To: vehicle design team
Subject: kick-off, autonomous tow and delivery robot

Our warehouse customers bring parts to the line on hand-pushed trolleys and crate carts, and they can't find the people. They need an autonomous mobile robot that tows their trolleys and also carries crates on a low deck of its own.

**Business**
- 100 vehicles a year.
- Parts and labour up to €15,000 each; tooling up to €20,000 in all.

**Work**
- Tow a 1,000 kg train on level floors, or carry 200 kg in 600 x 400 mm crates. Deck no higher than 450 mm.
- 1 m/s. Eight hours on a charge, moving about half the time.
- With a deck load and no train: 5% ramps, and 10 mm door sills crossed square.

**Size**
- At most 1,350 mm long, 900 wide and 1,100 high; 300 kg empty.
- Without a train, it turns round in a 2.4 m aisle.

**What the sites have**
- Magnetic guide tape and RFID tags in the lanes.
- Drawbar eyes 110 mm above the floor, up to 30 mm thick, for a 20 mm pin.
- 48 V, 25 A floor chargers: two sprung pads, 12 mm across and 60 mm apart across the lane, centred 142 mm right of the tape. They work 25 to 33 mm above the floor. The vehicle may stop 8 mm out.
- Dry, dusty halls at 5 to 40 °C, with pallets and forks that knock into things.

**People**
- ISO 3691-4. It stops for people in its path, and can be stopped by hand from nose and tail.
- A dead vehicle can be pushed away.
- A standing picker can read and confirm a job; its state shows from a distance.
- Battery and controls can be reached from above, without lifting the vehicle.

**Design reasoning**

**1. What the wheel must pull**
- The train with an empty vehicle of about 250 kg is 1,250 kg. Rolling at 2% takes 1,250 x 9.81 x 0.02 = 245 N, and starting at 0.2 m/s² takes another 250 N. I design for 500 N.
- With a deck load on the 5% ramp: 450 x 9.81 x 0.07 = 309 N.

**2. One wheel that drives and steers**
- The vehicle stands on a steered drive wheel under the tower and two plain wheels 625 mm behind it. Three wheels always touch the floor, so it needs no suspension.
- Driving the rear pair instead needs two reducers and brakes. In this layout only about 30% of the empty weight rests there, 740 N, and the train's pull adds 90 N. Pulling 500 N would need a grip of 0.60, too much to count on in a dusty hall. The front wheel carries about 1,700 N.
- A wheel steering only 45° sweeps a circle of 2.7 m, too much for the aisle. At 90° the vehicle turns about the middle of its rear axle. The farthest nose corner is √(302² + 965²) = 1,011 mm away, so it sweeps 2.0 m. The nose corners are cut at 45° to help.

**3. Tower in front, battery under the deck**
- A 48 V, 50 Ah pack, 400 x 250 x 205 mm, lies low between drive wheel and rear axle and lifts out through a hatch. Between tower and deck it would lengthen the vehicle from 1,200 to 1,450 mm.
- Towing half the time takes 245 / 0.75 x 0.5 = 163 W. With about 85 W for the controls that is 250 W, or 2.0 kWh in eight hours, from 2.4 kWh.
- The deck is 400 mm high and flat for 640 x 505 mm behind its load stop, so a 600 x 400 crate fits crosswise.

**4. Traction**
- 500 N at a 100 mm radius is 50 N m. A 750 W servo gives 2.4 x 30 = 72 N m through a 30:1 hub reducer, about 65 after losses. At 3,000 rpm the tyre runs at 1.05 m/s.
- The spring brake holds 4 x 30 = 120 N m, or 1,200 N at the tyre. The loaded vehicle on the ramp needs 221 N.
- The reducer lies inside the wheel, on a 20 mm steel bracket. Two thin-section bearings carry the hub.
- The polyurethane tyre is bought on a steel band and pressed on, 0.07 to 0.15 mm tight on 170 mm. That fit alone carries the torque.

**5. Steering**
- Turning a 60 mm wide tyre on the spot under 2,300 N takes 0.6 x 2,300 x 0.06 / 4 = 21 N m. The 200 W motor gives 0.64 x 40 x 5 = 128 N m before losses, and 90° a second.
- Its pinion walks round a fixed ring of 120 teeth, module 2.
- The crossed roller bearing sees the drive's peak of 1,700 N at the floor, 0.27 m below: 1,700 + 2 x 459 / 0.1475 + 0.44 x 2,300 = 8.9 kN, against 76.8 kN static.
- Its hub has a 44 mm bore, through which the cables pass and twist.

**6. Rear wheels and hitch**
- The worst deck load puts about 2.4 kN on the rear axle. If one wheel took it all, the 25 mm stub axle would see 2,400 x 28 / 1,534 = 44 MPa at its shoulder. Even trebled by the sharp corner there, that is 132 MPa; C45 yields at about 305, so it is ample.
- The hitch pin stands 200 mm behind the axle. A 500 N pull, 112 mm up, takes only 500 x 112 / 625 = 90 N off the drive wheel.
- At a 1,700 N snatch the 20 mm pin sees 1,700 x 52 / 4 / 785 = 28 MPa.

**7. A frame that works, a shell that can be changed**
- 40 x 40 x 3 tube on an 8 mm base plate carries wheels, deck, hitch and controls. Under 2,000 N on the deck, each of the two hatch ribs sees 1,000 x 450 / 4 / 4,250 = 26 MPa, about 80 at its vent hole, where S235 yields at 235. The 3 mm hatch alone carries the ribs' ends across to the rails: 500 x 11 / 60 = 92 MPa, where DC01 yields from 140.
- A load-bearing skin would save tubes, but a dent would then scrap the chassis. The 1.5 mm shell, with a 3 mm deck, drops over the frame with 5.5 mm of room at its sides and tail.
- Armouring 1.6 m² of skin to 6 mm would add about 57 kg and, even without a guard plate, bring the vehicle to about 290 kg, too near the limit. One 30 mm plate at fork height, about 19 kg, takes the knocks instead.

**8. Seeing, stopping and talking**
- A safety scanner looks out between the guard's upper tiers. Its protective field stops the vehicle; its warning field slows it.
- Stop buttons on cap and tail open two contactors, and the brake closes. A switch in the tail releases the brake from a buffer battery.
- The touchscreen slopes 29° for a standing reader. The stack light ends 960 mm up.
- Tape sensor, tag reader and charging contacts look at the floor.

**9. Processes for 100 a year**
- Frame and guard: cut plate, sawn tube and bar, welded. Holes that must agree are drilled after welding.
- Shell: laser-cut sheet, rolled, welded and powder coated. Its two ball corners are pressed.
- Wheels, axles and hubs: turned. Gears: hobbed.
- Cap: vacuum formed from 6 mm ABS and routed, with 1° of draft. An injection tool for a part over 700 mm wide would take more than the tooling budget.
- Motors, reducers, bearings, tyres, battery and control gear are bought.

**10. Cables**
- Power climbs one rear tower post, signals the other.
- The drive unit's cables run in a trough over the tyre, up through the bearing, to a clip above.
- The cap's leads meet in one harness with a plug.

**Assembly**
1. Weld, drill and coat the frame; fit castors and rear wheels.
2. Build the drive unit on the bench and bolt it up under the bridge plate.
3. Fit the tag reader, charging contacts and tail switches.
4. Lower the shell over the frame; fit guard and hitch.
5. Lower the wired control plate into the tower, then the power rail.
6. Fit battery, hatch and cap.

**Service**
- Two screws free the cap, which otherwise stands on magnets. Two more free the hatch.
- The drive unit leaves downward, so the vehicle must then be slung about 0.3 m up by its eye bolts and hitch. Stands under the frame must carry it before anyone reaches beneath.

**Check against the brief**
- Size: met, 1,200 x 784 x 960 mm of 1,350 x 900 x 1,100. Aisle: met, 2.0 m of 2.4.
- Mass: about 250 kg, to be weighed.
- Deck: met, 400 mm high, crate fits. 200 kg: met for ribs, hatch and axles by the stresses above; the deck's edges outside the frame are to be tested.
- 1,000 kg train: met on torque; grip to be tested on dusty floors.
- Speed: met, 1 m/s.
- Eight hours: to be tested.
- Ramp: met, 309 N of the continuous 650; a crest rises 8 mm halfway between the axles, under parts 32 mm up, and about 1 mm at the castors, which clear 12 mm.
- Sill: not met from a standstill; rolling over it under load is to be tested. From rest, the rear wheels need a push of about 2,400 x 0.5 = 1,200 N, a grip of 0.6 at the drive wheel, so the vehicle must cross it rolling. If it stops for someone with those wheels against the sill, it may not get away again. May the sites lay a 200 mm wedge before each sill, a 5% slope on which they need only 2,400 x 0.07 = 168 N? The anti-tip castors clear the floor by 12 mm, so only 2 mm remains.
- Tape and tags: sensors fitted, reading to be tested.
- Drawbars: met, a 40 mm jaw centred at 112 mm leaves 3 mm under the thickest eye and 7 mm above it.
- Chargers: met, contacts at 29 mm with 32 mm flats, of which a 12 mm pad 8 mm out either way needs 28.
- Dust and 40 °C: filtered fan fitted, to be tested.
- ISO 3691-4: not met until sides and tail are watched too, then to be tested. Stopping distance with a train: to be tested.
- Stops at both ends, pushing when dead, screen and lights: provided. Access from above: met, the 400 x 250 mm battery passes a 450 x 349 mm opening, and the controls lie under the cap.
- Cost: not costed; parts and labour must be priced against €15,000, and tooling against €20,000, before release. One traction drive, stock tube and plate, and the formed cap serve it.

**Trade-offs and what is still open**
- A full train on a 5% ramp would need about 860 N, above the continuous 650 N. Trains stay on the level.
- The scanner guards only the front. The vehicle backs at 0.3 m/s while a button is held. Turning on the spot, it swings its sides and tail at people whom the scanner can't see. More safety scanners must cover these before release; their places and price have to be worked out. The model doesn't have them yet: it still shows only the front scanner.
- The tyre's press fit has no key behind it; its slip torque must be tested.
- Three wheels tip sooner than four. If a load stands far off centre, the vehicle can lean until a castor beside the drive wheel catches it. This stays open: how far off centre and how high 200 kg may stand, also in a curve, has to be worked out, and the deck needs side stops to keep it there, which aren't drawn yet.

design.py (build123d, millimetres) builds the pieces and their assembly, and ends with product, the parts list, where each made piece names the folder of its shop programs. Its other words: bodies: what moves as one, the first standing still; joins: how the copies of a body hold; joints: a tree, each at 0 in the pose drawn; after: joints that move first; holds_by: the pair that keeps a setting, or hand, or load; flexible: thin and springy; stops: copies that meet at the end of a range; couples: gears, screws, belts and cables; rolls: how it runs on the floor; cables: drawn only; order: each copy with the way it comes from, and how far; show: about six seconds of the product at work; set: formed after fitting; comes_out: pulls right out; along: threaded on before the wire is fixed; planet: wheels on a carrier; bends: pressed aside as the other moves; carries: the load of its use; yearly: how many are made in a year; spec: the ratings, loads, sizes and flows of such a product; drives: what moves each axis; tools: tool points with their payload; unit: two parts of one bought reducer or screw; tolerances: datums, sizes and fits that matter, by piece. Part 1 of 4:

FILE: design.py
"""Tricycle tow and delivery vehicle: z up, the nose toward -y, +x to its left, the origin on the floor under the nose."""

import functools
import math

from build123d import *


# ---------------------------------------------------------------- shell
HALF, LENGTH, TOWER, DECK, SKIRT = 360, 1020, 412, 400, 35  # half width, body length, tower length, deck height, lower edge
CHAMFER, CREASE_R, EDGE_R, TOWER_R = 78, 40, 40, 25  # nose corners, their creases, deck and tail edges, the tower's rear corners
SKIN, DECK_T = 1.5, 3
SKIN_BREAK, PLATE_BREAK, PLASMA_BREAK = 0.3, 0.4, 1  # cut edges that a hand meets are broken so far, but drawn square
SEAM_FRONT, SEAM_REAR, SEAM_START = 638, 718, 12  # the shell's top edge climbs toward the rear
GRILLE_Z, GRILLE_PITCH, GRILLE_HOLE, GRILLE_ROWS = 404, 10, 5, (11, 13, 15, 15, 13, 11)
STRIP_Z, STRIP_THIN, STRIP_WIDE, STRIP_NECK, STRIP_SHOULDER, STRIP_WRAP = 246, 15, 39, 170, 192, 88
LENS_T, LENS_PLAY, DIFFUSER_T, DIFFUSER_LAP, TAPE_T = 3, 0.8, 2, 5, 1  # the diffuser is taped behind the slot
BADGE_Z, BADGE_L, BADGE_H, BADGE_T = 578, 196, 48, 2
HATCH_W, HATCH_FRONT, HATCH_REAR, HATCH_GAP = 480, 437, 822, 1
HATCH_SCREW_X, EDGE_SCREW, RIB_Y, RIB_L = 150, 10, (570, 700), 440  # two screws close behind the tower, two ribs under the hatch
LOAD_STOP, LOAD_STOP_T, LOAD_STOP_LAP = (400, 45, 40), 4, 7  # length, foot and height of the angle that keeps the load off the tower
FAN_X, FAN_Z, FAN, FAN_T, FAN_PITCH, FAN_BORE, FILTER_T, GUARD_T = -125, 550, 120, 25, 105, 115.6, 4, 2  # in the tower's back, the vents opposite
SHELL_GAP, WIDE_HOLE, THICK_WASHER = 5.5, 11, (6.4, 17, 3)  # room round the frame, and holes for M6 under DIN 6340 washers that take up what two weldments differ by
SKIRT_BAR, SKIRT_BAR_Y, SKIRT_SCREW_X, SKIRT_SCREW_PITCH = (30, 600, 6), 450, 338, 260  # ties a side panel's lower edge to the base plate
TAB_Y, TAB_Z, TAB_X, TAB_W, TAB_T, MAGNET = (150, 340), 612, 337, 30, 4, (10, 3)  # the cap is the service lid: it stands on four tabs, on magnets
CAP_BLOCK_X, CAP_BLOCK_H, CAP_BLOCK_T = 326, 45, 20
CAP_SCREW_X, CAP_SCREW_Z, CAP_LUG = 300, 606, (20, 16, 40)  # two screws through the tower's back lock it; their lugs' depth, drop and glued height

# ---------------------------------------------------------------- cap
TOP, CAP_FOOT, CAP_INSET, CAP_WALL = 800, 622, 2.5, 3.3
CAP_DRAFT = 1  # the skirt leans in to leave its tool
CAP_EDGE_R, CAP_CREASE_R, CAP_REAR_R = 28, 35, 23
HOOD_HALF, HOOD_FOOT, HOOD_TOP, HOOD_SLOPE, HOOD_DRAFT = 198, 141, 902, 29, 3
HOOD_BROW_R, HOOD_EDGE_R, HOOD_BLEND_R = 60, 35, 28
SCREEN_W, SCREEN_H, SCREEN_UP, SCREEN_CUT_W, SCREEN_CUT_H, SCREEN_DEEP = 260, 178, 107, 244, 160, 36
WINDOW_Z, WINDOW_H, WINDOW_BEVEL, BAR_L, RECESS_L, RECESS_X = 700, 34, 1, 230, 82, 192
STRAP_W, STRAP_PITCH, GASKET_T, GASKET_GAP = 24, (200, 100), 3, 2  # behind the screen
FASCIA_L, FASCIA_H, FASCIA_T, RANGER_PITCH, BOARD_SPACER = 500, 64, 8, 48, 8  # behind the cap's windows
STOP_AT, BUTTON_X, BUTTON_Y, BUTTON_HOLE = (-264, 98), 66, 82, 22.3  # IEC 60947-5-1 holes of 22.3
BEACON_AT, BEACON_PCD, BEACON_WAY = (272, 306), 60, 18
JUNCTION_AT, JUNCTION_BOX, PORT_PITCH = (-285, 235), (50, 150, 22), (24, 36)  # gathers the cap's leads into one harness

# ---------------------------------------------------------------- bumper
BUMPER_HALF, BUMPER_FRONT, BUMPER_REAR, BUMPER_CHAMFER, BUMPER_R, BUMPER_GAP = 392, -95, 146, 90, 110, 2
LOW_TIER_Z, LOW_TIER_T, MID_TIER_Z, TOP_TIER_Z, TIER_T = 48, 30, 119, 185, 5
BACK_HALF, BACK_T, BUMPER_POST, MID_NOTCH = 240, 10, (15, 35), 48
BUMPER_SCREW_X, BUMPER_SCREW_Z = (-200, -100, 100, 200), 99
BLOCK, BLOCK_H, SCANNER_Y, SCANNER_PITCH = 72, 40, -48, 60
BLOCK_SCREW_X, SCANNER_WAY_Z, GROMMET_HOLE = 18, 165, 20

# ---------------------------------------------------------------- rear wheels
WHEEL_D, WHEEL_W, AXLE_Y, ARCH_GAP = 190, 50, 870, 4
DISC_D, DISC_FLAT, DISC_H, DISC_RIM, DISC_PCD, DISC_POCKET = 132, 96, 11, 2, 114, 15
CORE_D, CORE_BOSS, CORE_END, CORE_MOUTH = 125, 70, -61, 54  # along the axle from the tyre's outer face
WHEEL_BORE, AXLE_D, WHEEL_BEARING_W, WHEEL_BEARING_Z, WHEEL_SHOULDER = 52, 25, 15, (-53, -32), 46  # bearings 6205
BAND_T, TYRE_GRIP, TYRE_LIP = 3, 0.08, (4, 3)  # all three tyres are bought on steel bands, and pressed on between a lip and the wheel's disc
SEAT_GRIP = 0.02  # in all three wheels the outer rings turn under the load and are pressed in
RIB_RELIEF = 0.3  # the core's rib is so much narrower than the spacer, so that the axle's nut clamps the inner rings alone
AXLE_FLANGE, AXLE_FLANGE_T, AXLE_PILOT, AXLE_PCD = 88, 10, 25, 64

# ---------------------------------------------------------------- frame
BASE_Z, BASE_T, BASE_INSET, WELL_R, PLATE_T = 38, 8, SKIN + SHELL_GAP, 225, 12
TUBE, TUBE_WALL, TUBE_R, TUBE_VENT, RAIL_X = 40, 3, 6, 5, 245
NOSE_T, NOSE_TOP, TAIL_TOP, AXLE_PLATE = 20, 150, 185, 100
REAR_POST_Y, POST_TOP, POST_HOLE_Z, BRIDGE_Z, BRIDGE_HOLE, SERVICE_HOLE, RISER_X = 385, 606, (282, 436, 590), 296, 170, 60, 210
DECK_RAIL_END, CROSS_Y, BEAM_T = 975, (826, 955), 15
LOOM_BAR, LOOM_BAR_Y, RIVET_HOLE, RIVET_HEAD, RIVET_THREAD = (25, 6), 197.5, 7, 1, (-4.3, -9.8)  # blind rivet nuts M5
CASTOR_D, CASTOR_W, CASTOR_H, CASTOR_TRAIL, CASTOR_STEM, CASTOR_WAY = 25, 44, 34, 12, 55, 76  # beside the drive wheel, 12 clear of the floor: they pass over a sill, and catch it if it starts to tip
EYE_THREAD, EYE_COLLAR, EYE_RING, EYE_H = (12, 20.5), (30, 10), (54, 30), 53  # DIN 580 M12 on the rear posts, over the centre of mass; the hitch takes a third sling
BATTERY, BATTERY_Y, ROD_Y, ROD_L, BAR, SOCKET_AT, SOCKET_H = (400, 250, 205), 635, 152, 240, (30, 10), (75, 90), 14
TRAY_T, TRAY_H, TRAY_FLARE, BATTERY_KEY = 3, 35, 20, (150, 90)  # the rim leads the pack in; a screw head off centre lets it seat one way round only
READER_Y, READER, READER_PITCH = 890, 80, 100
READER_WINDOW, READER_TONGUE, READER_CORNER = (130, 160), 24, 6  # the window keeps steel away from the antenna; the reader's flanges lie on two tongues
HITCH_Z, HITCH_PLATE, HITCH_PITCH, LUG_W, LUG_REACH, JAW, PIN_D = 112, (150, 110), (110, 64), 70, 45, 40, 20
PIN_TIP, CROSS_DROP, CROSS_HOLE, TETHER_AT, TETHER_HOLE = 20, 7, 4.5, (26, -30), 5  # the pin's tip and its cross hole below the lower lug, for an R-clip 4 to DIN 11024
CHARGE_X, CHARGE_FLANGE, CHARGE_BOSS, CHARGE_PITCH, CHARGE_SCREWS, CONTACT_D = -142, (150, 60, 10), (110, 50, 22), 60, 132, 40  # under the rear axle: it drives forward over a floor charger
SWITCH_TRAY, SWITCH_DEEP, SWITCH_PITCH, ISOLATOR_PITCH, ISOLATOR_HOLE = (260, 90), 31, 90, 48, 40  # isolator, brake release and a second stop button, sunk in the tail

# ---------------------------------------------------------------- steered drive wheel
STEER_Y, STEER_RANGE, STEER_RATIO, TRACTION_RATIO = 245, 90, 40, 30
DRIVE_D, DRIVE_W, HUB_D, HUB_PCD, DRIVE_DISC_T = 200, 60, 170, 148, 8
DRIVE_TYRE_GRIP = 0.13  # a seat of 170 s7 in the band's H7 bore: this fit alone carries the drive's and the brake's torque
HUB_BORE, HUB_LIP, REDUCER_D, HUB_BEARING_W, HUB_BEARING_X = 125, 119, 100, 13, (-15, 13)  # bearings 61820, with C3 clearance, as the tyre closes their seat
HUB_FLOAT = 1  # they slide so far each way on the reducer's housing: its output flange alone locates the wheel along its axis
REDUCER_FLANGE, REDUCER_PCD, OUTPUT_D, OUTPUT_PCD = 132, 116, 80, 63
BRACKET_X, BRACKET_T, BRACKET_HALF, BRACKET_R, BRACKET_SCREW_Y, BRACKET_NOTCH = 42, 20, 90, 70, (-79, -59, 59, 79), (64, 36)
DOWEL, DOWEL_L, DOWEL_Y = 8, 20, 43  # two dowels hold the wheel's heading
SERVO, SERVO_PILOT, SERVO_PCD, SERVO_SHAFT, SERVO_KEY, SERVO_L, BRAKE_L, ENCODER_L = 80, 70, 90, 19, 6, 92, 36, 19  # the 80 mm servo flange
TABLE_Z, TABLE_T, TABLE_R, TABLE_PILOT, TABLE_PCD, LOBE_R, LUG_R, LUG_TIP = 230, 12, 75, 52, 68, 36, 212, 30
STEER_HUB_D, STEER_HUB_T, CABLE_WAY = 135, 14, 44
SLEW_BORE, SLEW_D, SLEW_W, SLEW_PITCH, SLEW_INNER_PCD, SLEW_OUTER_PCD, SLEW_SINK = 90, 210, 25, 147.5, 112, 187, 8.6  # crossed rollers RU148
MODULE, RING_TEETH, PINION_TEETH, BACKLASH = 2, 120, 24, 0.12
RING_Z, RING_FACE, RING_BODY, RING_BORE, RING_PCD = 246, 20, 228, 160, 196
GEARHEAD, GEARHEAD_PILOT, GEARHEAD_PCD, GEARHEAD_SHAFT, GEARHEAD_L, STEER_MOTOR_L = 60, 40, 52, 14, 70, 75  # the 60 mm planetary flange
PINION_Z, PINION_L, PINION_FACE, KEY, KEY_L, CENTRE_HOLE = 235, 32, 22, 5, 25, (5, 12.5)  # key to DIN 6885, tapped centre hole to DIN 332-2
ANGLE_D, ANGLE_PILOT, ANGLE_PCD, ANGLE_SHAFT, ANGLE_REACH, ANGLE_PINION_TOP, ANGLE_FACE = 58, 36, 48, 10, 30, 263, 10  # the 58 mm clamping flange; the shaft ends 30 from it
STOP_R, STOP_ANGLE, STOP_POST, BUFFER_D, BUFFER_BORE, LIMIT_R, LIMIT_ANGLE = 208, 108, 20, 30, 19, 195, 97
GUIDE_Y, GUIDE_Z, GUIDE, GUIDE_T, GUIDE_PITCH, GUIDE_SCREWS = -140, 44, (160, 18, 30), 3, 110, (30, -120)
TROUGH, TROUGH_T, TROUGH_FLANGE, TROUGH_PITCH = (70, 100, 23.5), 1.5, 22, 126  # keeps the cables off the tyre

# ---------------------------------------------------------------- controls
PANEL_T, PANEL_GAP, WING, WING_H, LOOM_Z = 2, 0.5, 100, 52, 292
EAR_END, EAR_SCREW_Y, LEG_Z, SHOE = 100, 85, 155, (12, 30, 8)  # the plate hangs by two ears from the top ties, its legs behind two shoes, and lifts out upward
LED_PITCH, LED_ROW, LONG_COLUMNS, SHORT_COLUMNS = 9.2, 13, 30, 10  # three rows, about as far apart as they stand from the diffuser, to the ends of each board
LONG_BOARD, SHORT_BOARD, BOARD_W, BOARD_T, BOARD_EDGE, LONG_BOARD_X, WING_BOARD_X, STANDOFF = 274, 90, 50, 1.6, 5, 137.5, 52.5, 6
LIGHT_BOARD, LIGHT_BOARD_Z = (110, 50), 474
SPEAKER, SPEAKER_CUT, SPEAKER_PITCH = 78, 73, 63
DRIVE_X, DRIVE_Z, TRACTION_DRIVE, STEERING_DRIVE = 140, 395, (100, 130, 48), (80, 110, 36)
RESISTOR_AT, RESISTOR, RESISTOR_PITCH = (110, 100), (135, 40, 20), 150  # the braking resistor sheds its heat into the bridge
DIN_Z, DIN_L, DIN_W, DIN_H, DIN_SCREW_X, MODULE_H, END_CLAMP = 555, 340, 35, 7.5, (-160, 0, 160), 90, (6, 45, 56)  # rail to EN 60715
POWER_Y, POWER_L, POWER_H, POWER_WALL = 275, 520, 15, 1.5  # the deep rail across the top ties
MODULES = {"Terminal strip": (48, 50), "Brake relay": (16, 75), "Safety relay": (22.5, 110), "Scanner relay": (22.5, 110), "Controller": (105, 80), "Radio": (30, 90), "Voice module": (35, 60)}  # width and depth, from +x
POWER_MODULES = {"Main fuse": (35, 75), "First contactor": (45, 90), "Second contactor": (45, 90), "Precharge module": (35, 75), "Converter": (40, 110), "Buffer battery": (55, 110), "Cap socket": (45, 50)}

ROOT2 = math.sqrt(2)
NOSE = HALF - CHAMFER  # half width of the flat front
CREASE_END = CHAMFER + CREASE_R * math.tan(math.radians(22.5))
AXLE_Z = WHEEL_D / 2
LOW, HIGH = (Align.CENTER, Align.CENTER, Align.MIN), (Align.CENTER, Align.CENTER, Align.MAX)
X, Y, Z = Vector(1, 0, 0), Vector(0, 1, 0), Vector(0, 0, 1)
SIDES = (-1, 1)
FLOOR = BASE_Z + BASE_T  # top of the base plate
TAIL = LENGTH - BASE_INSET  # the tail plate's outer face; the shell is located at the nose
FRAME_HALF, FRAME_FRONT, FRAME_REAR = RAIL_X + TUBE / 2, SKIN + NOSE_T, TAIL - PLATE_T
SWITCH_Z = TAIL_TOP + 2 * TRAY_T + SWITCH_TRAY[1] / 2
CLEAR = {3: 3.4, 4: 4.5, 5: 5.5, 6: 6.6, 8: 9, 10: 11, 12: 13.5}
PITCH = {3: 0.5, 4: 0.7, 5: 0.8, 6: 1, 8: 1.25, 10: 1.5, 12: 1.75, 16: 2}
SUNK = 2.24  # ISO 10642: head across, in diameters
CLINCH = {3: (4.2, 6.3, 1.5), 4: (5.4, 7.9, 2)}  # self-clinching nuts: hole, body, height


def sin(degrees):
    return math.sin(math.radians(degrees))


def cos(degrees):
    return math.cos(math.radians(degrees))


def tan(degrees):
    return math.tan(math.radians(degrees))


def circle_of(d, count, start=0):
    return [(d / 2 * cos(start + 360 * k / count), d / 2 * sin(start + 360 * k / count)) for k in range(count)]


def corners(w, h, x=0, y=0):
    return [(x + i * w / 2, y + j * h / 2) for i in SIDES for j in SIDES]


def pair(pitch, x=0, y=0):
    return [(x + s * pitch / 2, y) for s in SIDES]


def at(origin, z=Z, x=None):
    """A place whose z and x point the given ways."""
    return Location(Plane(origin, x_dir=x or (Y if abs(Vector(z).X) > 0.9 else X), z_dir=z))


def half_section(section):
    """The sketch of a turned piece from its corners: (diameter, z) or (diameter, z, chamfer)."""
    with BuildSketch(Plane.XZ) as sketch:
        Polygon(*[(d / 2, z) for d, z, *_ in section], align=None)
        for d, z, *broken in section:
            if broken:
                chamfer(sketch.vertices().sort_by_distance((d / 2, z, 0))[0], broken[0])
    return sketch.sketch


def tapped(d, depth):
    """A blind thread down from z = 0, with its core hole three pitches deeper."""
    core, full = d - PITCH[d], depth + 3 * PITCH[d]
    with BuildPart() as hole:
        revolve(half_section([(0, 0), (d, 0), (d, -depth), (core, -depth), (core, -full), (0, -full - 0.2 * core)]), Axis.Z)
    return hole.part


# ================================================================ shell


def nose_corners(inset, rear):
    half, front = HALF - inset, NOSE - inset * (ROOT2 - 1)
    side = inset + half - front
    return [(-front, inset), (front, inset), (half, side), (half, rear), (-half, rear), (-half, side)]


def nose_plan(inset, rear=TOWER):
    """The tower seen from above, drawn in by inset, with its four creases rounded."""
    with BuildSketch() as plan:
        Polygon(*nose_corners(inset, rear), align=None)
        fillet(plan.vertices().filter_by(lambda v: v.Y < rear - 1), CREASE_R - inset)
    return plan.sketch


def nose_wall(outer, inner, low, high):
    """A wall round the nose between two insets, as far as the end of the side creases."""
    outside, inside = nose_plan(outer), nose_plan(inner, TOWER + 1)
    with BuildPart() as wall:
        with BuildSketch(Plane.XY.offset(low)):
            add(outside)
            add(inside, mode=Mode.SUBTRACT)
        extrude(amount=high - low)
        split(bisect_by=Plane.XZ.offset(-CREASE_END))
    return wall.part


def rear_wall(rear, radius, low, high):
    """A wall across the body with a rolled corner at each end."""
    with BuildPart() as wall:
        with BuildSketch(Plane.XY.offset(low)):
            with Locations((0, rear - 100)):
                RectangleRounded(2 * HALF, 200, radius)
                RectangleRounded(2 * (HALF - SKIN), 200 - 2 * SKIN, radius - SKIN, mode=Mode.SUBTRACT)
        extrude(amount=high - low)
        split(bisect_by=Plane.XZ.offset(radius - rear), keep=Keep.BOTTOM)
    return wall.part


def chamfer_plane(side, inset=0):
    """On a nose chamfer at the light strip's height: x runs rearward from the front corner."""
    out = Vector(side, -1, 0).normalized()
    return Plane(Vector(side * NOSE, 0, STRIP_Z) - out * inset, x_dir=(side, 1, 0), z_dir=out)


def strip_form(grow):
    """The light strip's outline, square to the skin all round the nose."""
    thin, wide, neck, shoulder = STRIP_THIN / 2 + grow, STRIP_WIDE / 2 + grow, STRIP_NECK - grow / 4, STRIP_SHOULDER - grow / 4
    upper = [(NOSE + 10, wide), (shoulder, wide), (neck, thin), (-neck, thin), (-shoulder, wide), (-NOSE - 10, wide)]
    with BuildPart() as form:
        with BuildSketch(Plane.XZ.shift_origin((0, 0, STRIP_Z))) as front:
            Polygon(*upper, *[(-x, -y) for x, y in upper], align=None)
            fillet(front.vertices().filter_by(lambda v: abs(v.X) < NOSE), 14)
        extrude(amount=25, both=True)
        for side in SIDES:
            with BuildSketch(chamfer_plane(side)):
                with Locations((STRIP_WRAP / 2 - 10, 0)):
                    SlotOverall(STRIP_WRAP + 20 + 2 * grow, 2 * wide)
            extrude(amount=15, both=True)
    return form.part


def seam_z(y):
    return SEAM_FRONT + (SEAM_REAR - SEAM_FRONT) * (y - SEAM_START) / (TOWER - TOWER_R - SEAM_START)


def make_front_panel():
    wall, slot = nose_wall(0, SKIN, SKIRT, SEAM_REAR), strip_form(0)
    with BuildPart() as panel:
        add(wall)
        with BuildSketch(Plane.YZ):
            Polygon((-1, SEAM_FRONT), (SEAM_START, SEAM_FRONT), (TOWER, seam_z(TOWER)), (TOWER, TOP), (-1, TOP), align=None)
        extrude(amount=HALF + 1, both=True, mode=Mode.SUBTRACT)
        add(slot, mode=Mode.SUBTRACT)
        with BuildSketch(Plane.XZ):
            for row, count in enumerate(GRILLE_ROWS):
                with Locations((0, GRILLE_Z + (row - 2.5) * GRILLE_PITCH)):
                    with GridLocations(GRILLE_PITCH, 0, count, 1):
                        Circle(GRILLE_HOLE / 2)
            with Locations(*[(x, BUMPER_SCREW_Z) for x in BUMPER_SCREW_X]):
                Circle(7)
            with Locations((0, SCANNER_WAY_Z)):
                Circle(GROMMET_HOLE / 2)
        extrude(amount=-SKIN, mode=Mode.SUBTRACT)
    return panel.part


def make_side_panel():
    """Flat, so one piece serves both sides: x runs rearward, y up."""
    step, tail, arch = TOWER - TOWER_R, LENGTH - EDGE_R, WHEEL_D / 2 + ARCH_GAP
    with BuildPart() as panel:
        with BuildSketch():
            Polygon((CREASE_END, SKIRT), (tail, SKIRT), (tail, DECK - EDGE_R), (step, DECK - EDGE_R), (step, SEAM_REAR), (CREASE_END, seam_z(CREASE_END)), align=None)
            with Locations((AXLE_Y, 0)):
                SlotCenterToCenter(2 * AXLE_Z, 2 * arch, rotation=90, mode=Mode.SUBTRACT)
        extrude(amount=SKIN)
    return panel.part


def make_deck_cover():
    flat, tail, knee = HALF - EDGE_R, LENGTH - EDGE_R, DECK - EDGE_R
    with BuildPart() as mitre:  # the rolled edge closes on the tower's corner
        for angle in range(-10, 91, 10):
            reach = max(flat + (EDGE_R - DECK_T) * cos(angle) - (HALF - TOWER_R), 0)
            end = TOWER - TOWER_R + math.sqrt(TOWER_R**2 - reach**2) + (0.4 if reach else 0)
            with BuildSketch(Plane((flat, 0, knee), x_dir=(cos(angle), 0, sin(angle)), z_dir=(-sin(angle), 0, cos(angle)))):
                Polygon((EDGE_R - 8, TOWER - 40), (EDGE_R + 5, TOWER - 40), (EDGE_R + 5, end), (EDGE_R - 8, end), align=None)
        loft()
    with BuildPart() as edge:
        with BuildSketch(Plane((flat, tail, knee), x_dir=X, z_dir=-Y)):
            Circle(EDGE_R)
            Circle(EDGE_R - DECK_T, mode=Mode.SUBTRACT)
            Rectangle(EDGE_R, EDGE_R, align=Align.MIN, mode=Mode.INTERSECT)
        extrude(amount=tail - TOWER + TOWER_R)
        add(mitre.part, mode=Mode.SUBTRACT)
        mirror(about=Plane.YZ)
    with BuildPart() as cover:
        with BuildSketch(Plane.XY.offset(DECK)):
            with Locations((0, TOWER)):
                Rectangle(2 * flat, tail - TOWER, align=(Align.CENTER, Align.MIN))
            with Locations((0, (HATCH_FRONT + HATCH_REAR) / 2)):
                RectangleRounded(HATCH_W + 2 * HATCH_GAP, HATCH_REAR - HATCH_FRONT + 2 * HATCH_GAP, 4, mode=Mode.SUBTRACT)
        extrude(amount=-DECK_T)
        add(edge.part)
        with BuildSketch(Plane.YZ.shift_origin((0, tail, knee))):
            Circle(EDGE_R)
            Circle(EDGE_R - DECK_T, mode=Mode.SUBTRACT)
            Rectangle(EDGE_R, EDGE_R, align=Align.MIN, mode=Mode.INTERSECT)
        extrude(amount=flat, both=True)
    return cover.part


def make_ball_corner():
    with BuildPart() as corner:
        Sphere(EDGE_R)
        Sphere(EDGE_R - SKIN, mode=Mode.SUBTRACT)
        Box(EDGE_R, EDGE_R, EDGE_R, align=Align.MIN, mode=Mode.INTERSECT)
    return corner.part


def make_tail_panel():
    wall = rear_wall(LENGTH, EDGE_R, SKIRT, DECK - EDGE_R)
    with BuildPart() as panel:
        add(wall)
        with BuildSketch(Plane.XZ.offset(-LENGTH)):
            RectangleRounded(SWITCH_TRAY[0] + 2 * TRAY_T, 2 * (SWITCH_Z + SWITCH_TRAY[1] / 2 + TRAY_T), 8)  # open downward, for the hitch and the switches
        extrude(amount=SKIN, mode=Mode.SUBTRACT)
    return panel.part


CAP_SCREWS = pair(2 * CAP_SCREW_X, 0, CAP_SCREW_Z)


def make_tower_back():
    wall = rear_wall(TOWER, TOWER_R, DECK - EDGE_R, SEAM_REAR)
    with BuildPart() as panel:
        add(wall)
        with BuildSketch(Plane.XZ.offset(-TOWER)):
            RectangleRounded(2 * (HALF - 2 * EDGE_R), 2 * (DECK - DECK_T), 5)
            with Locations((FAN_X, FAN_Z)):
                Circle(FAN_BORE / 2)
                with GridLocations(FAN_PITCH, FAN_PITCH, 2, 2):
                    Circle(CLEAR[5] / 2)
            with Locations((-FAN_X, FAN_Z)):
                with GridLocations(10, 66, 13, 2):
                    SlotOverall(58, 5, rotation=90)
            with Locations(*CAP_SCREWS):
                Circle(7 / 2)
        extrude(amount=SKIN, mode=Mode.SUBTRACT)
    return panel.part


SKIRT_BAR_X = HALF - SKIN - SKIRT_BAR[0] / 2
SKIRT_BAR_HOLES = [(SKIRT_SCREW_X - SKIRT_BAR_X, k * SKIRT_SCREW_PITCH) for k in (-1, 0, 1)]
SKIRT_SCREWS = [(s * SKIRT_SCREW_X, SKIRT_BAR_Y + y) for s in SIDES for _, y in SKIRT_BAR_HOLES]


def make_skirt_bar():
    """+x meets the side panel, which it keeps straight while the shell is welded."""
    with BuildPart() as bar:
        Box(*SKIRT_BAR)
        with Locations(*SKIRT_BAR_HOLES):
            Hole(6 / 2)
    return bar.part


def make_cap_tab():
    """About the magnet that stands on it; +x meets the side panel."""
    with BuildPart() as tab:
        with BuildSketch() as flat:
            with Locations((HALF - SKIN - TAB_X, 0)):
                Rectangle(36, TAB_W, align=(Align.MAX, Align.CENTER))
            fillet(flat.vertices().group_by(Axis.X)[0], 6)
        extrude(amount=TAB_T)
    return tab.part


def make_hatch():
    length = HATCH_REAR - HATCH_FRONT
    with BuildPart() as hatch:
        with BuildSketch():
            RectangleRounded(HATCH_W, length, 3)
            with Locations(*pair(2 * HATCH_SCREW_X, 0, EDGE_SCREW - length / 2)):
                Circle(WIDE_HOLE / 2, mode=Mode.SUBTRACT)
            with Locations((0, LOAD_STOP[1] + 15 - length / 2)):
                SlotOverall(70, 20, mode=Mode.SUBTRACT)  # finger slot
        extrude(amount=DECK_T)
    return hatch.part


def make_load_stop():
    """About the middle of the hatch's front edge; its foot laps onto the deck and holds that down too."""
    (length, foot, height), t = LOAD_STOP, LOAD_STOP_T
    leg = folded_edge(t, t, height)
    with BuildPart() as stop:
        with BuildSketch(Plane.YZ):
            with Locations((foot - LOAD_STOP_LAP - 2 * t, 0)):
                add(leg)
                Rectangle(foot - 2 * t, t, align=(Align.MAX, Align.MIN))
        extrude(amount=length / 2, both=True)
        fillet(stop.edges().filter_by(Axis.Y).group_by(Axis.Z)[-1], 10)
        with Locations(*pair(2 * HATCH_SCREW_X, 0, EDGE_SCREW)):
            Hole(WIDE_HOLE / 2)
    return stop.part


LENS_BACK = SKIN + TAPE_T


def make_strip_lens():
    wall, form = nose_wall(LENS_BACK - LENS_T, LENS_BACK, STRIP_Z - 40, STRIP_Z + 40), strip_form(-LENS_PLAY)
    with BuildPart() as lens:
        add(wall)
        add(form, mode=Mode.INTERSECT)
    return lens.part


def make_strip_diffuser():
    wall, form = nose_wall(LENS_BACK, LENS_BACK + DIFFUSER_T, STRIP_Z - 40, STRIP_Z + 40), strip_form(DIFFUSER_LAP)
    with BuildPart() as diffuser:
        add(wall)
        add(form, mode=Mode.INTERSECT)
    return diffuser.part


def make_lens_tape():
    wall, form, slot = nose_wall(SKIN, LENS_BACK, STRIP_Z - 40, STRIP_Z + 40), strip_form(DIFFUSER_LAP), strip_form(0)
    with BuildPart() as tape:
        add(wall)
        add(form, mode=Mode.INTERSECT)
        add(slot, mode=Mode.SUBTRACT)
    return tape.part


def make_name_plate():
    with BuildPart() as plate:
        with BuildSketch():
            SlotOverall(BADGE_L, BADGE_H)
        extrude(amount=BADGE_T)
    return plate.part


# ================================================================ cap


def cap_inset(z):
    return CAP_INSET + (z - CAP_FOOT) * tan(CAP_DRAFT)


SLOPE = Plane((0, HOOD_FOOT, TOP), x_dir=X, z_dir=(0, -sin(HOOD_SLOPE), cos(HOOD_SLOPE)))
SCREEN = SLOPE.location * Pos(0, SCREEN_UP, 0)
BEZEL = SCREEN * Pos(0, 0, GASKET_GAP)
FASCIA = at((0, cap_inset(WINDOW_Z), WINDOW_Z), (0, -cos(CAP_DRAFT), sin(CAP_DRAFT)))  # the cap's front face; z points out


@functools.cache
def cap_form(wall=0.0, foot=CAP_FOOT):
    """The cap and its hood as one solid; with wall, the room inside them."""
    top, rear, low = TOP - wall, TOWER + 40, TOP - 60
    with BuildPart() as hood:
        toe = HOOD_FOOT + wall / sin(HOOD_SLOPE)
        with BuildSketch(Plane.YZ) as side:
            Polygon((toe + (low - TOP) / tan(HOOD_SLOPE), low), (rear, low), (rear, HOOD_TOP - wall), (toe + (HOOD_TOP - wall - TOP) / tan(HOOD_SLOPE), HOOD_TOP - wall), align=None)
            fillet(side.vertices().group_by(Axis.Y)[-1].sort_by(Axis.X)[0], HOOD_BROW_R - wall)
        extrude(amount=HOOD_HALF + 20, both=True)
        for s in SIDES:
            split(bisect_by=Plane((s * HOOD_HALF, 0, TOP), z_dir=(s * cos(HOOD_DRAFT), 0, sin(HOOD_DRAFT))).offset(-wall), keep=Keep.BOTTOM)
        fillet(hood.edges().filter_by(lambda e: abs(e.center().X) > 100 and e.center().Z > low + 1 and e.center().Y < rear - 1), HOOD_EDGE_R - wall)
        split(bisect_by=Plane.XY.offset(top - 10))
    with BuildPart() as cap:
        for z in (foot, top):
            with BuildSketch(Plane.XY.offset(z)):
                Polygon(*nose_corners(cap_inset(z) + wall, rear), align=None)
        loft(ruled=True)
        fillet(cap.edges().filter_by(lambda e: foot + 1 < e.center().Z < top - 1 and e.center().Y < TOWER), CAP_CREASE_R - wall)
        fillet(cap.edges().group_by(Axis.Z)[-1].filter_by(lambda e: e.center().Y < TOWER), CAP_EDGE_R - wall)
        add(hood.part)
        fillet(cap.edges().filter_by(lambda e: abs(e.center().Z - top) < 0.01 and abs(e.center().X) < HOOD_HALF + 5 and HOOD_FOOT - 10 < e.center().Y < TOWER), HOOD_BLEND_R + wall)
        split(bisect_by=Plane((0, TOWER - CAP_INSET - wall, CAP_FOOT), z_dir=(0, cos(CAP_DRAFT), sin(CAP_DRAFT))), keep=Keep.BOTTOM)
        fillet(cap.faces().sort_by(Axis.Y)[-1].edges().filter_by(lambda e: e.center().Z > foot + 1), CAP_REAR_R - wall)
    return cap.part


CAP_HOLES = [(*STOP_AT, BUTTON_HOLE), (-BUTTON_X, BUTTON_Y, BUTTON_HOLE), (BUTTON_X, BUTTON_Y, BUTTON_HOLE), (*BEACON_AT, BEACON_WAY)]
CAP_HOLES += [(BEACON_AT[0] + x, BEACON_AT[1] + y, 4.5) for x, y in circle_of(BEACON_PCD, 3, 90)]
CAP_WINDOWS = [(-RECESS_X, RECESS_L), (0, BAR_L), (RECESS_X, RECESS_L)]


def make_cap():
    outside, inside = cap_form(), cap_form(CAP_WALL, CAP_FOOT - 5)
    with BuildPart() as cap:
        add(outside)
        add(inside, mode=Mode.SUBTRACT)
        with BuildSketch(Plane(SCREEN)):
            RectangleRounded(SCREEN_CUT_W, SCREEN_CUT_H, 5)
        extrude(amount=8, both=True, mode=Mode.SUBTRACT)
        with BuildSketch(Plane(FASCIA)):
            for x, length in CAP_WINDOWS:
                with Locations((x, 0)):
                    SlotOverall(length, WINDOW_H)
        extrude(amount=8, both=True, mode=Mode.SUBTRACT)
        for x, length in CAP_WINDOWS:
            for z in (-WINDOW_BEVEL, WINDOW_BEVEL):
                with BuildSketch(Plane(FASCIA * Pos(x, 0, z))):
                    SlotOverall(length + 2 * (z + WINDOW_BEVEL), WINDOW_H + 2 * (z + WINDOW_BEVEL))
            loft(ruled=True, mode=Mode.SUBTRACT)
        for x, y, d in CAP_HOLES:
            with Locations((x, y, TOP)):
                Cylinder(d / 2, 16, mode=Mode.SUBTRACT)
    return cap.part


MAGNET_HOLE, INSERT_HOLE = MAGNET[0] + 0.2, (6, 13)
MAGNET_POINT = MAGNET[1] + 0.3 * MAGNET_HOLE


def make_cap_block():
    """Stands on a tab, about its magnet; the +x side follows the cap's skirt."""
    skirt = [(HALF - cap_inset(TAB_Z + y) - CAP_WALL - TAB_X, y) for y in (0, CAP_BLOCK_H)]
    seat = half_section([(0, 0), (MAGNET_HOLE, 0), (MAGNET_HOLE, MAGNET[1]), (0, MAGNET_POINT)])
    with BuildPart() as block:
        with BuildSketch(Plane.XZ):
            Polygon((CAP_BLOCK_X - TAB_X, 0), *skirt, (skirt[1][0] - 10, CAP_BLOCK_H), (CAP_BLOCK_X - TAB_X, 20), align=None)
        extrude(amount=CAP_BLOCK_T / 2, both=True)
        revolve(seat, Axis.Z, mode=Mode.SUBTRACT)
    return block.part


def make_cap_lug():
    """About its screw; x = 0 lies against the tower's back, and its upper part follows the cap's rear skirt."""
    (deep, drop, glued), step = CAP_LUG, CAP_FOOT - 1 - CAP_SCREW_Z
    skirt = [(SKIN - cap_inset(CAP_SCREW_Z + z) - CAP_WALL, z) for z in (step, step + glued)]
    with BuildPart() as lug:
        with BuildSketch(Plane.XZ):
            Polygon((-deep, -drop), (-4, -drop), (0, 8 - drop), (0, step), *skirt, (skirt[1][0] - 10, step + glued), (-deep, step), align=None)
        extrude(amount=CAP_BLOCK_T / 2, both=True)
        with Locations(at((0, 0, 0), -X)):
            Cylinder(INSERT_HOLE[0] / 2, INSERT_HOLE[1], align=LOW, mode=Mode.SUBTRACT)
    return lug.part


BAR_SCREWS = pair((LONG_COLUMNS - 2) * LED_PITCH, 0, LED_ROW / 2)
RANGER_SCREWS = corners(2 * RECESS_X, RANGER_PITCH)


def make_fascia():
    """Gives the three windows their depth."""
    with BuildPart() as fascia:
        with BuildSketch():
            RectangleRounded(FASCIA_L, FASCIA_H, 6)
            for x, length in CAP_WINDOWS:
                with Locations((x, 0)):
                    SlotOverall(length, WINDOW_H, mode=Mode.SUBTRACT)
            with Locations(*BAR_SCREWS, *RANGER_SCREWS):
                Circle(1.15, mode=Mode.SUBTRACT)
        extrude(amount=FASCIA_T)
    return fascia.part


def make_screen_strap():
    """Screwed to the screen's back; its legs bear on the inside of the hood and draw the bezel into its gasket."""
    leg = folded_edge(PANEL_T, PANEL_T, PANEL_T + SCREEN_DEEP - CAP_WALL - GASKET_GAP)
    with BuildPart() as strap:
        with BuildSketch(Plane.XZ):
            Rectangle(SCREEN_CUT_W + 6, PANEL_T, align=(Align.CENTER, Align.MIN))
            with Locations((SCREEN_CUT_W / 2 + 3, 0)):
                add(leg)
            mirror(about=Plane.YZ)
        extrude(amount=STRAP_W / 2, both=True)
        with Locations(*pair(STRAP_PITCH[0])):
            Hole(CLEAR[4] / 2)
    return strap.part


def make_bar_lens():
    with BuildPart() as lens:
        with BuildSketch():
            RectangleRounded(LONG_BOARD + 8, WINDOW_H + 12, 5)
            with Locations(*BAR_SCREWS):
                Circle(2, mode=Mode.SUBTRACT)
        extrude(amount=LENS_T)
    return lens.part


# ================================================================ bumper


def tier_plan():
    """The outline that all three bumper tiers share, less the body."""
    body, front = nose_plan(-BUMPER_GAP), BUMPER_HALF - BUMPER_CHAMFER
    with BuildSketch() as plan:
        knee = BUMPER_FRONT + BUMPER_CHAMFER
        Polygon((-front, BUMPER_FRONT), (front, BUMPER_FRONT), (BUMPER_HALF, knee), (BUMPER_HALF, BUMPER_REAR), (-BUMPER_HALF, BUMPER_REAR), (-BUMPER_HALF, knee), align=None)
        fillet(plan.vertices().group_by(Axis.Y)[0], BUMPER_R)
        fillet(plan.vertices().filter_by(lambda v: abs(v.X) > BUMPER_HALF - 1), 4)
        add(body, mode=Mode.SUBTRACT)
    return plan.sketch


BUMPER_POST_AT = (HALF + BUMPER_GAP + 1 + BUMPER_POST[0] / 2, BUMPER_REAR - 3 - BUMPER_POST[1] / 2)


def make_top_tier():
    plan = tier_plan()
    with BuildPart() as tier:
        extrude(plan, TIER_T, dir=Z)
    return tier.part


def make_middle_tier():
    """One half; turned over, it is the other."""
    plan = tier_plan()
    with BuildPart() as tier:
        with BuildSketch() as half:
            add(plan)
            with Locations((MID_NOTCH, 0)):
                Rectangle(HALF * 2, TOWER, align=(Align.MIN, Align.CENTER), mode=Mode.INTERSECT)
            Rectangle(2 * BACK_HALF + 1, 2 * BACK_T, mode=Mode.SUBTRACT)
            with Locations((BUMPER_POST_AT[0] - 5, BUMPER_POST_AT[1] + 5)):
                Rectangle(BUMPER_POST[0] + 10, BUMPER_POST[1] + 10, mode=Mode.SUBTRACT)
            fillet(half.vertices().group_by(Axis.X)[0].sort_by(Axis.Y)[0], 15)
        extrude(amount=TIER_T)
    return tier.part


def make_low_tier():
    """Takes the knocks of pallets and forks, as the scanner stops the vehicle short of people; solid plate"""
    plan = tier_plan()
    with BuildPart() as tier:
        extrude(plan, LOW_TIER_T, dir=Z)
        with Locations(*[Location((s * BLOCK_SCREW_X, SCANNER_Y, 0), (180, 0, 0)) for s in SIDES]):
            CounterSinkHole(CLEAR[8] / 2, SUNK * 4, counter_sink_angle=90)
    return tier.part


def make_bumper_back():
    low = LOW_TIER_Z + LOW_TIER_T
    with BuildPart() as plate:
        with BuildSketch():
            Rectangle(2 * BACK_HALF, TOP_TIER_Z - low, align=(Align.CENTER, Align.MIN))
            with Locations((0, TOP_TIER_Z - low)):
                SlotCenterToCenter(2 * (TOP_TIER_Z - SCANNER_WAY_Z), GROMMET_HOLE + 8, rotation=90, mode=Mode.SUBTRACT)
        extrude(amount=BACK_T)
        with Locations(*[(x, BUMPER_SCREW_Z - low, BACK_T) for x in BUMPER_SCREW_X]):
            CounterSinkHole(CLEAR[10] / 2, SUNK * 5, counter_sink_angle=90)
    return plate.part


def make_bumper_post():
    with BuildPart() as post:
        Box(*BUMPER_POST, TOP_TIER_Z - LOW_TIER_Z - LOW_TIER_T, align=LOW)
    return post.part


def make_scanner_block():
    small, large = tapped(4, 9), tapped(8, 17)
    with BuildPart() as block:
        Box(BLOCK, BLOCK, BLOCK_H, align=LOW)
        with Locations(*[(x, y, BLOCK_H) for x, y in corners(SCANNER_PITCH, SCANNER_PITCH)]):
            add(small, mode=Mode.SUBTRACT)
        with Locations(*[at((s * BLOCK_SCREW_X, 0, 0), -Z) for s in SIDES]):
            add(large, mode=Mode.SUBTRACT)
    return block.part


# ================================================================ frame

FRONT_POST_Y = FRAME_FRONT + TUBE / 2
RAIL_TOP, DECK_RAIL_Z = FLOOR + TUBE, DECK - DECK_T - TUBE / 2
TUBE_LENGTH = {"rail": FRAME_REAR - FRAME_FRONT, "tower post": POST_TOP - RAIL_TOP, "tie": REAR_POST_Y - FRONT_POST_Y - TUBE,
               "deck post": DECK - DECK_T - TUBE - RAIL_TOP, "deck rail": DECK_RAIL_END - REAR_POST_Y - TUBE / 2, "cross member": 2 * RAIL_X - TUBE, "hatch rib": RIB_L}
SPAN = TUBE_LENGTH["cross member"]
POST_HOLES = [(z - RAIL_TOP, 0) for z in POST_HOLE_Z]
TIE_HOLES = [(y - FRONT_POST_Y - TUBE / 2, 0) for y in (EAR_SCREW_Y, POWER_Y)]  # rivet nuts in the top ties, vents in the lower
RAIL_HOLES = [(STEER_Y - FRAME_FRONT, 0)]
HATCH_SCREWS, BEAM_HOLES = pair(2 * HATCH_SCREW_X, 0, HATCH_FRONT + EDGE_SCREW), pair(2 * HATCH_SCREW_X, 0, EDGE_SCREW)
POST_CLIP, LOOM_CLIP, CLIP_W, CLIP_T, CLIP_GRIP, CLIP_LAND = 13, 25, 12, 1.4, 3, 8  # P-clips by their bore; the screw stands CLIP_LAND beyond it
LOOM_SCREW = (LOOM_CLIP / 2 + CLIP_LAND, 0)
CASTORS = pair(2 * RAIL_X, 0, STEER_Y)
KEY_SCREW = (BATTERY_KEY[0], BATTERY_Y + BATTERY_KEY[1])
RODS = [(0, BATTERY_Y + s * ROD_Y) for s in SIDES]
READER_SCREWS = [(s * READER_PITCH / 2, READER_Y) for s in SIDES]
HITCH_SCREWS = corners(*HITCH_PITCH, 0, HITCH_Z)
CHARGE_SCREW_AT = pair(CHARGE_SCREWS, CHARGE_X, READER_Y)
RESISTOR_SCREWS = pair(RESISTOR_PITCH, RESISTOR_AT[0], RESISTOR_AT[1] - STEER_Y)
STOP_POSTS = [(s * STOP_R * sin(STOP_ANGLE), -STOP_R * cos(STOP_ANGLE)) for s in SIDES]
LIMITS = [(s * LIMIT_R * sin(LIMIT_ANGLE), -LIMIT_R * cos(LIMIT_ANGLE)) for s in SIDES]
RING_SCREWS = circle_of(RING_PCD, 6, 15)
MESH = MODULE * (RING_TEETH + PINION_TEETH) / 2
PINION_AT, ANGLE_AT = (-MESH, 0), (0, MESH)


def square_tube(length, holes=None, d=TUBE_VENT, right_through=False):
    """Along x from the origin, with holes in its top wall or right through; a plain tube has one vent."""
    with BuildPart() as tube:
        with BuildSketch(Plane.YZ):
            RectangleRounded(TUBE, TUBE, TUBE_R)
            RectangleRounded(TUBE - 2 * TUBE_WALL, TUBE - 2 * TUBE_WALL, TUBE_R - TUBE_WALL, mode=Mode.SUBTRACT)
        extrude(amount=length)
        with Locations(*(holes or [(length / 2, 0)])):
            Cylinder(d / 2, TUBE, align=Align.CENTER if right_through else LOW, mode=Mode.SUBTRACT)
    return tube.part


def make_rail():
    return square_tube(TUBE_LENGTH["rail"], RAIL_HOLES, CLEAR[10], right_through=True)


def make_tower_post():
    return square_tube(TUBE_LENGTH["tower post"], POST_HOLES, RIVET_HOLE)


def make_tie():
    return square_tube(TUBE_LENGTH["tie"], TIE_HOLES, RIVET_HOLE)


def make_deck_post():
    return square_tube(TUBE_LENGTH["deck post"])


def make_deck_rail():
    return square_tube(TUBE_LENGTH["deck rail"])


def make_cross_member():
    return square_tube(TUBE_LENGTH["cross member"])


def make_hatch_rib():
    return square_tube(TUBE_LENGTH["hatch rib"])


def make_post_cap():
    """Closes a rear post and takes an eye bolt."""
    with BuildPart() as cap:
        with BuildSketch():
            RectangleRounded(TUBE, TUBE, TUBE_R)
            Circle(EYE_THREAD[0] / 2, mode=Mode.SUBTRACT)
        extrude(amount=PLATE_T)
    return cap.part


def make_plate_shoe():
    """Stands on the nose plate; x = 0 meets a leg of the electrical plate, which its slope leads in."""
    deep, high, t = SHOE
    with BuildPart() as shoe:
        with BuildSketch():
            Polygon((-deep, 0), (0, 0), (0, 0.6 * high), (-deep / 2, high), (-deep, high), align=None)
        extrude(amount=t)
    return shoe.part


def make_hatch_beam():
    """Solid bar, for the threads of the hatch's screws."""
    with BuildPart() as beam:
        Box(SPAN, TUBE, BEAM_T)
        with Locations(*BEAM_HOLES):
            Hole(6 / 2)
    return beam.part


def make_loom_bar():
    """Carries the clip from which the steering's cables hang."""
    with BuildPart() as bar:
        Box(SPAN, *LOOM_BAR)
        with Locations(LOOM_SCREW):
            Hole(5 / 2)
    return bar.part


def reader_window():
    with BuildSketch() as window:
        Rectangle(*READER_WINDOW)
        Rectangle(READER_WINDOW[0], READER_TONGUE, mode=Mode.SUBTRACT)
        Rectangle(READER, READER_TONGUE)
        fillet(window.vertices(), READER_CORNER)
    return window.sketch


def make_base_plate():
    nose, window = nose_plan(BASE_INSET, LENGTH - BASE_INSET), reader_window()
    with BuildPart() as plate:
        with BuildSketch() as plan:
            add(nose)
            fillet(plan.vertices().group_by(Axis.Y)[-1], EDGE_R - BASE_INSET)
            with Locations((0, STEER_Y)):
                Circle(WELL_R, mode=Mode.SUBTRACT)
            with Locations(*[(s * HALF, AXLE_Y) for s in SIDES]):
                RectangleRounded(2 * (HALF - FRAME_HALF - PLATE_T - 8), WHEEL_D + 10, 10, mode=Mode.SUBTRACT)
            with Locations((0, READER_Y)):
                add(window, mode=Mode.SUBTRACT)
            with Locations(*READER_SCREWS):
                Circle(5 / 2, mode=Mode.SUBTRACT)
            with Locations((CHARGE_X, READER_Y)):
                RectangleRounded(CHARGE_BOSS[0] + 2, CHARGE_BOSS[1] + 2, 7, mode=Mode.SUBTRACT)
            for places, d in ((CHARGE_SCREW_AT, 6), ([*RODS, KEY_SCREW], 8), (SKIRT_SCREWS, WIDE_HOLE), (CASTORS, CASTOR_WAY)):
                with Locations(*places):
                    Circle(d / 2, mode=Mode.SUBTRACT)
        extrude(amount=BASE_T)
    return plate.part


def make_nose_plate():
    """x across, y up from the base plate."""
    with BuildPart() as plate:
        with BuildSketch():
            Rectangle(2 * FRAME_HALF, NOSE_TOP - FLOOR, align=(Align.CENTER, Align.MIN))
            with Locations(*[(x, BUMPER_SCREW_Z - FLOOR) for x in BUMPER_SCREW_X]):
                Circle(10 / 2, mode=Mode.SUBTRACT)
        extrude(amount=NOSE_T)
    return plate.part


def make_tail_plate():
    """x across, y up from the ground."""
    with BuildPart() as plate:
        with BuildSketch():
            with Locations((0, FLOOR)):
                Rectangle(2 * FRAME_HALF, TAIL_TOP - FLOOR, align=(Align.CENTER, Align.MIN))
            with Locations(*HITCH_SCREWS):
                Circle(12 / 2, mode=Mode.SUBTRACT)
        extrude(amount=PLATE_T)
    return plate.part


def make_axle_plate():
    """About the axle, y up."""
    with BuildPart() as plate:
        with BuildSketch() as flat:
            with Locations((0, FLOOR - AXLE_Z)):
                Rectangle(AXLE_PLATE, AXLE_PLATE + 4, align=(Align.CENTER, Align.MIN))
            chamfer(flat.vertices().group_by(Axis.Y)[-1], 15)
            Circle(AXLE_PILOT / 2, mode=Mode.SUBTRACT)
            with Locations(*circle_of(AXLE_PCD, 4, 45)):
                Circle(10 / 2, mode=Mode.SUBTRACT)
        extrude(amount=PLATE_T)
    return plate.part

def make_bridge():
    """About the steering axis."""
    front, rear = FRONT_POST_Y + TUBE / 2 - STEER_Y, REAR_POST_Y - TUBE / 2 - STEER_Y
    with BuildPart() as plate:
        with BuildSketch():
            with Locations((0, front)):
                Rectangle(2 * FRAME_HALF, rear - front, align=(Align.CENTER, Align.MIN))
            Circle(BRIDGE_HOLE / 2, mode=Mode.SUBTRACT)
            with Locations((-RISER_X, rear)):
                RectangleRounded(28, 36, 10, mode=Mode.SUBTRACT)
            with Locations(PINION_AT):
                Circle(SERVICE_HOLE / 2, mode=Mode.SUBTRACT)  # the pinion comes out, and the teeth are greased, through here
            with Locations(*RING_SCREWS, *STOP_POSTS):
                Circle(CLEAR[10] / 2, mode=Mode.SUBTRACT)
            with Locations(*LIMITS):
                Circle(12 / 2, mode=Mode.SUBTRACT)
            with Locations(*RESISTOR_SCREWS):
                Circle(5 / 2, mode=Mode.SUBTRACT)
        extrude(amount=PLATE_T)
    return plate.part


def folded_edge(t, radius, height, flare=0):
    """Section of a flange that is bent up from a sheet ending at x = 0; it leans out by the angle flare."""
    with BuildSketch() as section:
        with Locations((0, radius + t)):
            Circle(radius + t)
            Circle(radius, mode=Mode.SUBTRACT)
            Rectangle(radius + t, radius + t, align=(Align.MIN, Align.MAX), mode=Mode.INTERSECT)
        with Locations(Location((0, radius + t), -flare)):
            Rectangle(height, height, align=Align.MIN, mode=Mode.SUBTRACT)
            with Locations((radius, 0)):
                Rectangle(t, height - radius - t, align=Align.MIN)
    return section.sketch


def folded_tray(w, d, height, flare, holes):
    """A floor with four flanges; holes: (x, y, diameter)."""
    flange = folded_edge(TRAY_T, TRAY_T, height, flare)
    with BuildPart() as tray:
        Box(w, d, TRAY_T, align=LOW)
        for way, reach, length in ((X, w, d), (-X, w, d), (Y, d, w), (-Y, d, w)):
            with BuildSketch(Plane(way * reach / 2, x_dir=way, z_dir=way.cross(Z))):
                add(flange)
            extrude(amount=length / 2 - 8, both=True)
        for x, y, size in holes:
            with Locations((x, y)):
                Hole(size / 2)
    return tray.part


def make_battery_tray():
    return folded_tray(*BATTERY[:2], TRAY_H, TRAY_FLARE, [(*BATTERY_KEY, 10)])


def make_switch_tray():
    """Seen from behind: the isolator on the left, the brake release in the middle, the stop button on the right."""
    screws = [(x, y, CLEAR[4]) for x, y in corners(ISOLATOR_PITCH, ISOLATOR_PITCH, -SWITCH_PITCH)]
    return folded_tray(*SWITCH_TRAY, SWITCH_DEEP, 0, [(-SWITCH_PITCH, 0, ISOLATOR_HOLE), *screws, (0, 0, BUTTON_HOLE), (SWITCH_PITCH, 0, BUTTON_HOLE)])


def make_battery_bar():
    with BuildPart() as bar:
        with BuildSketch():
            SlotCenterToCenter(2 * ROD_Y, BAR[0], rotation=90)
            with GridLocations(0, 2 * ROD_Y, 1, 2):
                Circle(5, mode=Mode.SUBTRACT)
        extrude(amount=BAR[1])
    return bar.part


def make_hitch_plate():
    with BuildPart() as plate:
        with BuildSketch():
            RectangleRounded(*HITCH_PLATE, 10)
            with GridLocations(*HITCH_PITCH, 2, 2):
                Circle(CLEAR[12] / 2, mode=Mode.SUBTRACT)
        extrude(amount=PLATE_T)
    return plate.part


def make_hitch_lug():
    """About the pin; -y meets the plate."""
    with BuildPart() as lug:
        with BuildSketch():
            Circle(LUG_W / 2)
            Rectangle(LUG_W, LUG_REACH, align=(Align.CENTER, Align.MAX))
            Circle(PIN_D / 2 + 0.5, mode=Mode.SUBTRACT)
            with Locations(TETHER_AT):
                Circle(TETHER_HOLE / 2, mode=Mode.SUBTRACT)
        extrude(amount=PLATE_T)
    return lug.part


PIN_END, CROSS_Z = -JAW - 2 * PLATE_T - PIN_TIP, -JAW - 2 * PLATE_T - CROSS_DROP
PIN_SECTION = [(0, 36), (40, 36, 2), (40, 26, 2), (PIN_D, 26), (PIN_D, 8), (40, 8, 1), (40, 0, 0.5), (PIN_D, 0), (PIN_D, PIN_END, 4), (0, PIN_END)]


def make_hitch_pin():
    with BuildPart() as pin:
        revolve(half_section(PIN_SECTION), Axis.Z)
        with Locations(at((0, 0, CROSS_Z), X)):
            Hole(CROSS_HOLE / 2)
    return pin.part


CONTACT_SINK, CONTACT_HEAD, CONTACT_STEM = 3, 8, 38
CONTACT_SECTION = [(0, CONTACT_HEAD), (CONTACT_D, CONTACT_HEAD, 4), (CONTACT_D, 0, 0.5), (8, 0), (8, -CONTACT_STEM, 1), (0, -CONTACT_STEM)]


def make_charge_block():
    """Its flange lies on the base plate; z points at the floor."""
    with BuildPart() as block:
        for length, width, height in (CHARGE_FLANGE, CHARGE_BOSS):
            with BuildSketch():
                RectangleRounded(length, width, 6)
            extrude(amount=height)
        with Locations((0, 0, CHARGE_BOSS[2])):
            with GridLocations(CHARGE_PITCH, 0, 2, 1):
                CounterBoreHole(8.2 / 2, CONTACT_D / 2 + 0.25, CONTACT_SINK)
            with GridLocations(CHARGE_SCREWS, 0, 2, 1):
                Hole(8.2 / 2)
    return block.part


def make_charge_contact():
    with BuildPart() as contact:
        revolve(half_section(CONTACT_SECTION), Axis.Z)
    return contact.part


# ================================================================ rear wheels: z runs outward from the tyre's outer face

AXLE_SEAT = FRAME_HALF + PLATE_T - HALF
AXLE_COLLAR, AXLE_END = AXLE_SEAT + AXLE_FLANGE_T, WHEEL_BEARING_Z[1] + WHEEL_BEARING_W
SPACER_D, SPACER_L = 32, WHEEL_BEARING_Z[1] - WHEEL_BEARING_Z[0] - WHEEL_BEARING_W
CORE_RIB = (WHEEL_BEARING_Z[1] - SPACER_L + RIB_RELIEF, WHEEL_BEARING_Z[1])  # the outboard bearing is pressed home on it, the inboard one by both rings up to the spacer, which its bore keeps in line
CORE_BACK = -WHEEL_W - TYRE_LIP[1]
CORE_SECTION = [(CORE_MOUTH, 0, 0.5), (CORE_D + TYRE_GRIP, 0, 1), (CORE_D + TYRE_GRIP, -WHEEL_W), (CORE_D + TYRE_LIP[0], -WHEEL_W), (CORE_D + TYRE_LIP[0], CORE_BACK, 0.5),
                (CORE_BOSS, CORE_BACK), (CORE_BOSS, CORE_END, 1), (WHEEL_BORE - SEAT_GRIP, CORE_END, 1),
                (WHEEL_BORE - SEAT_GRIP, CORE_RIB[0]), (WHEEL_SHOULDER, CORE_RIB[0]), (WHEEL_SHOULDER, CORE_RIB[0] + 1.5), (SPACER_D + 1.5, CORE_RIB[0] + 1.5), (SPACER_D + 1.5, CORE_RIB[1] - 1.5),
                (WHEEL_SHOULDER, CORE_RIB[1] - 1.5), (WHEEL_SHOULDER, CORE_RIB[1]), (WHEEL_BORE - SEAT_GRIP, CORE_RIB[1]), (WHEEL_BORE - SEAT_GRIP, AXLE_END, 0.5), (CORE_MOUTH, AXLE_END)]
AXLE_TIP, AXLE_THREAD, AXLE_PITCH, AXLE_WASHER, RELIEF_D, RELIEF = 7, 16, 1.5, 6, 13.7, (AXLE_END + 1.5, AXLE_END - 1)  # M16 x 1.5; a socket reaches the nut in the core's mouth
AXLE_SECTION = [(0, AXLE_TIP), (AXLE_THREAD, AXLE_TIP, 1.2), (AXLE_THREAD, RELIEF[0], 1), (RELIEF_D, RELIEF[0]), (RELIEF_D, RELIEF[1]), (AXLE_D, RELIEF[1], 1), (AXLE_D, WHEEL_BEARING_Z[0]),
                (32, WHEEL_BEARING_Z[0], 0.5), (32, AXLE_COLLAR, 2), (AXLE_FLANGE, AXLE_COLLAR, 1), (AXLE_FLANGE, AXLE_SEAT, 0.5), (AXLE_PILOT - 0.05, AXLE_SEAT),
                (AXLE_PILOT - 0.05, AXLE_SEAT - 8, 1), (0, AXLE_SEAT - 8)]
SPACER_SECTION = [(AXLE_D + 0.3, 0, 0.3), (SPACER_D, 0, 0.3), (SPACER_D, SPACER_L, 0.3), (AXLE_D + 0.3, SPACER_L, 0.3)]
AXLE_WASHER_SECTION = [(AXLE_THREAD + 0.5, 0), (SPACER_D, 0, 0.3), (SPACER_D, AXLE_WASHER, 0.3), (AXLE_THREAD + 0.5, AXLE_WASHER)]
DISC_HOLLOW = (38, AXLE_TIP + 1)
DISC_SECTION = [(0, DISC_H), (DISC_FLAT, DISC_H), (DISC_D, DISC_RIM), (DISC_D, 0), (CORE_MOUTH - 0.1, 0), (CORE_MOUTH - 0.1, -2, 0.5), (DISC_HOLLOW[0], -2), DISC_HOLLOW, (0, DISC_HOLLOW[1])]
DISC_SCREWS, DISC_SEAT = circle_of(DISC_PCD, 6, 30), 3


def make_wheel_core():
    thread = tapped(5, 12)
    with BuildPart() as core:
        revolve(half_section(CORE_SECTION), Axis.Z)
        with Locations(*DISC_SCREWS):
            add(thread, mode=Mode.SUBTRACT)
    return core.part


def make_stub_axle():
    with BuildPart() as axle:
        revolve(half_section(AXLE_SECTION), Axis.Z)
        with Locations(*circle_of(AXLE_PCD, 4, 45)):
            Hole(CLEAR[10] / 2)
    return axle.part


def make_bearing_spacer():
    with BuildPart() as spacer:
        revolve(half_section(SPACER_SECTION), Axis.Z)
    return spacer.part


def make_axle_washer():
    """Thick, to carry the nut's force out to the bearing's inner ring."""
    with BuildPart() as washer:
        revolve(half_section(AXLE_WASHER_SECTION), Axis.Z)
    return washer.part
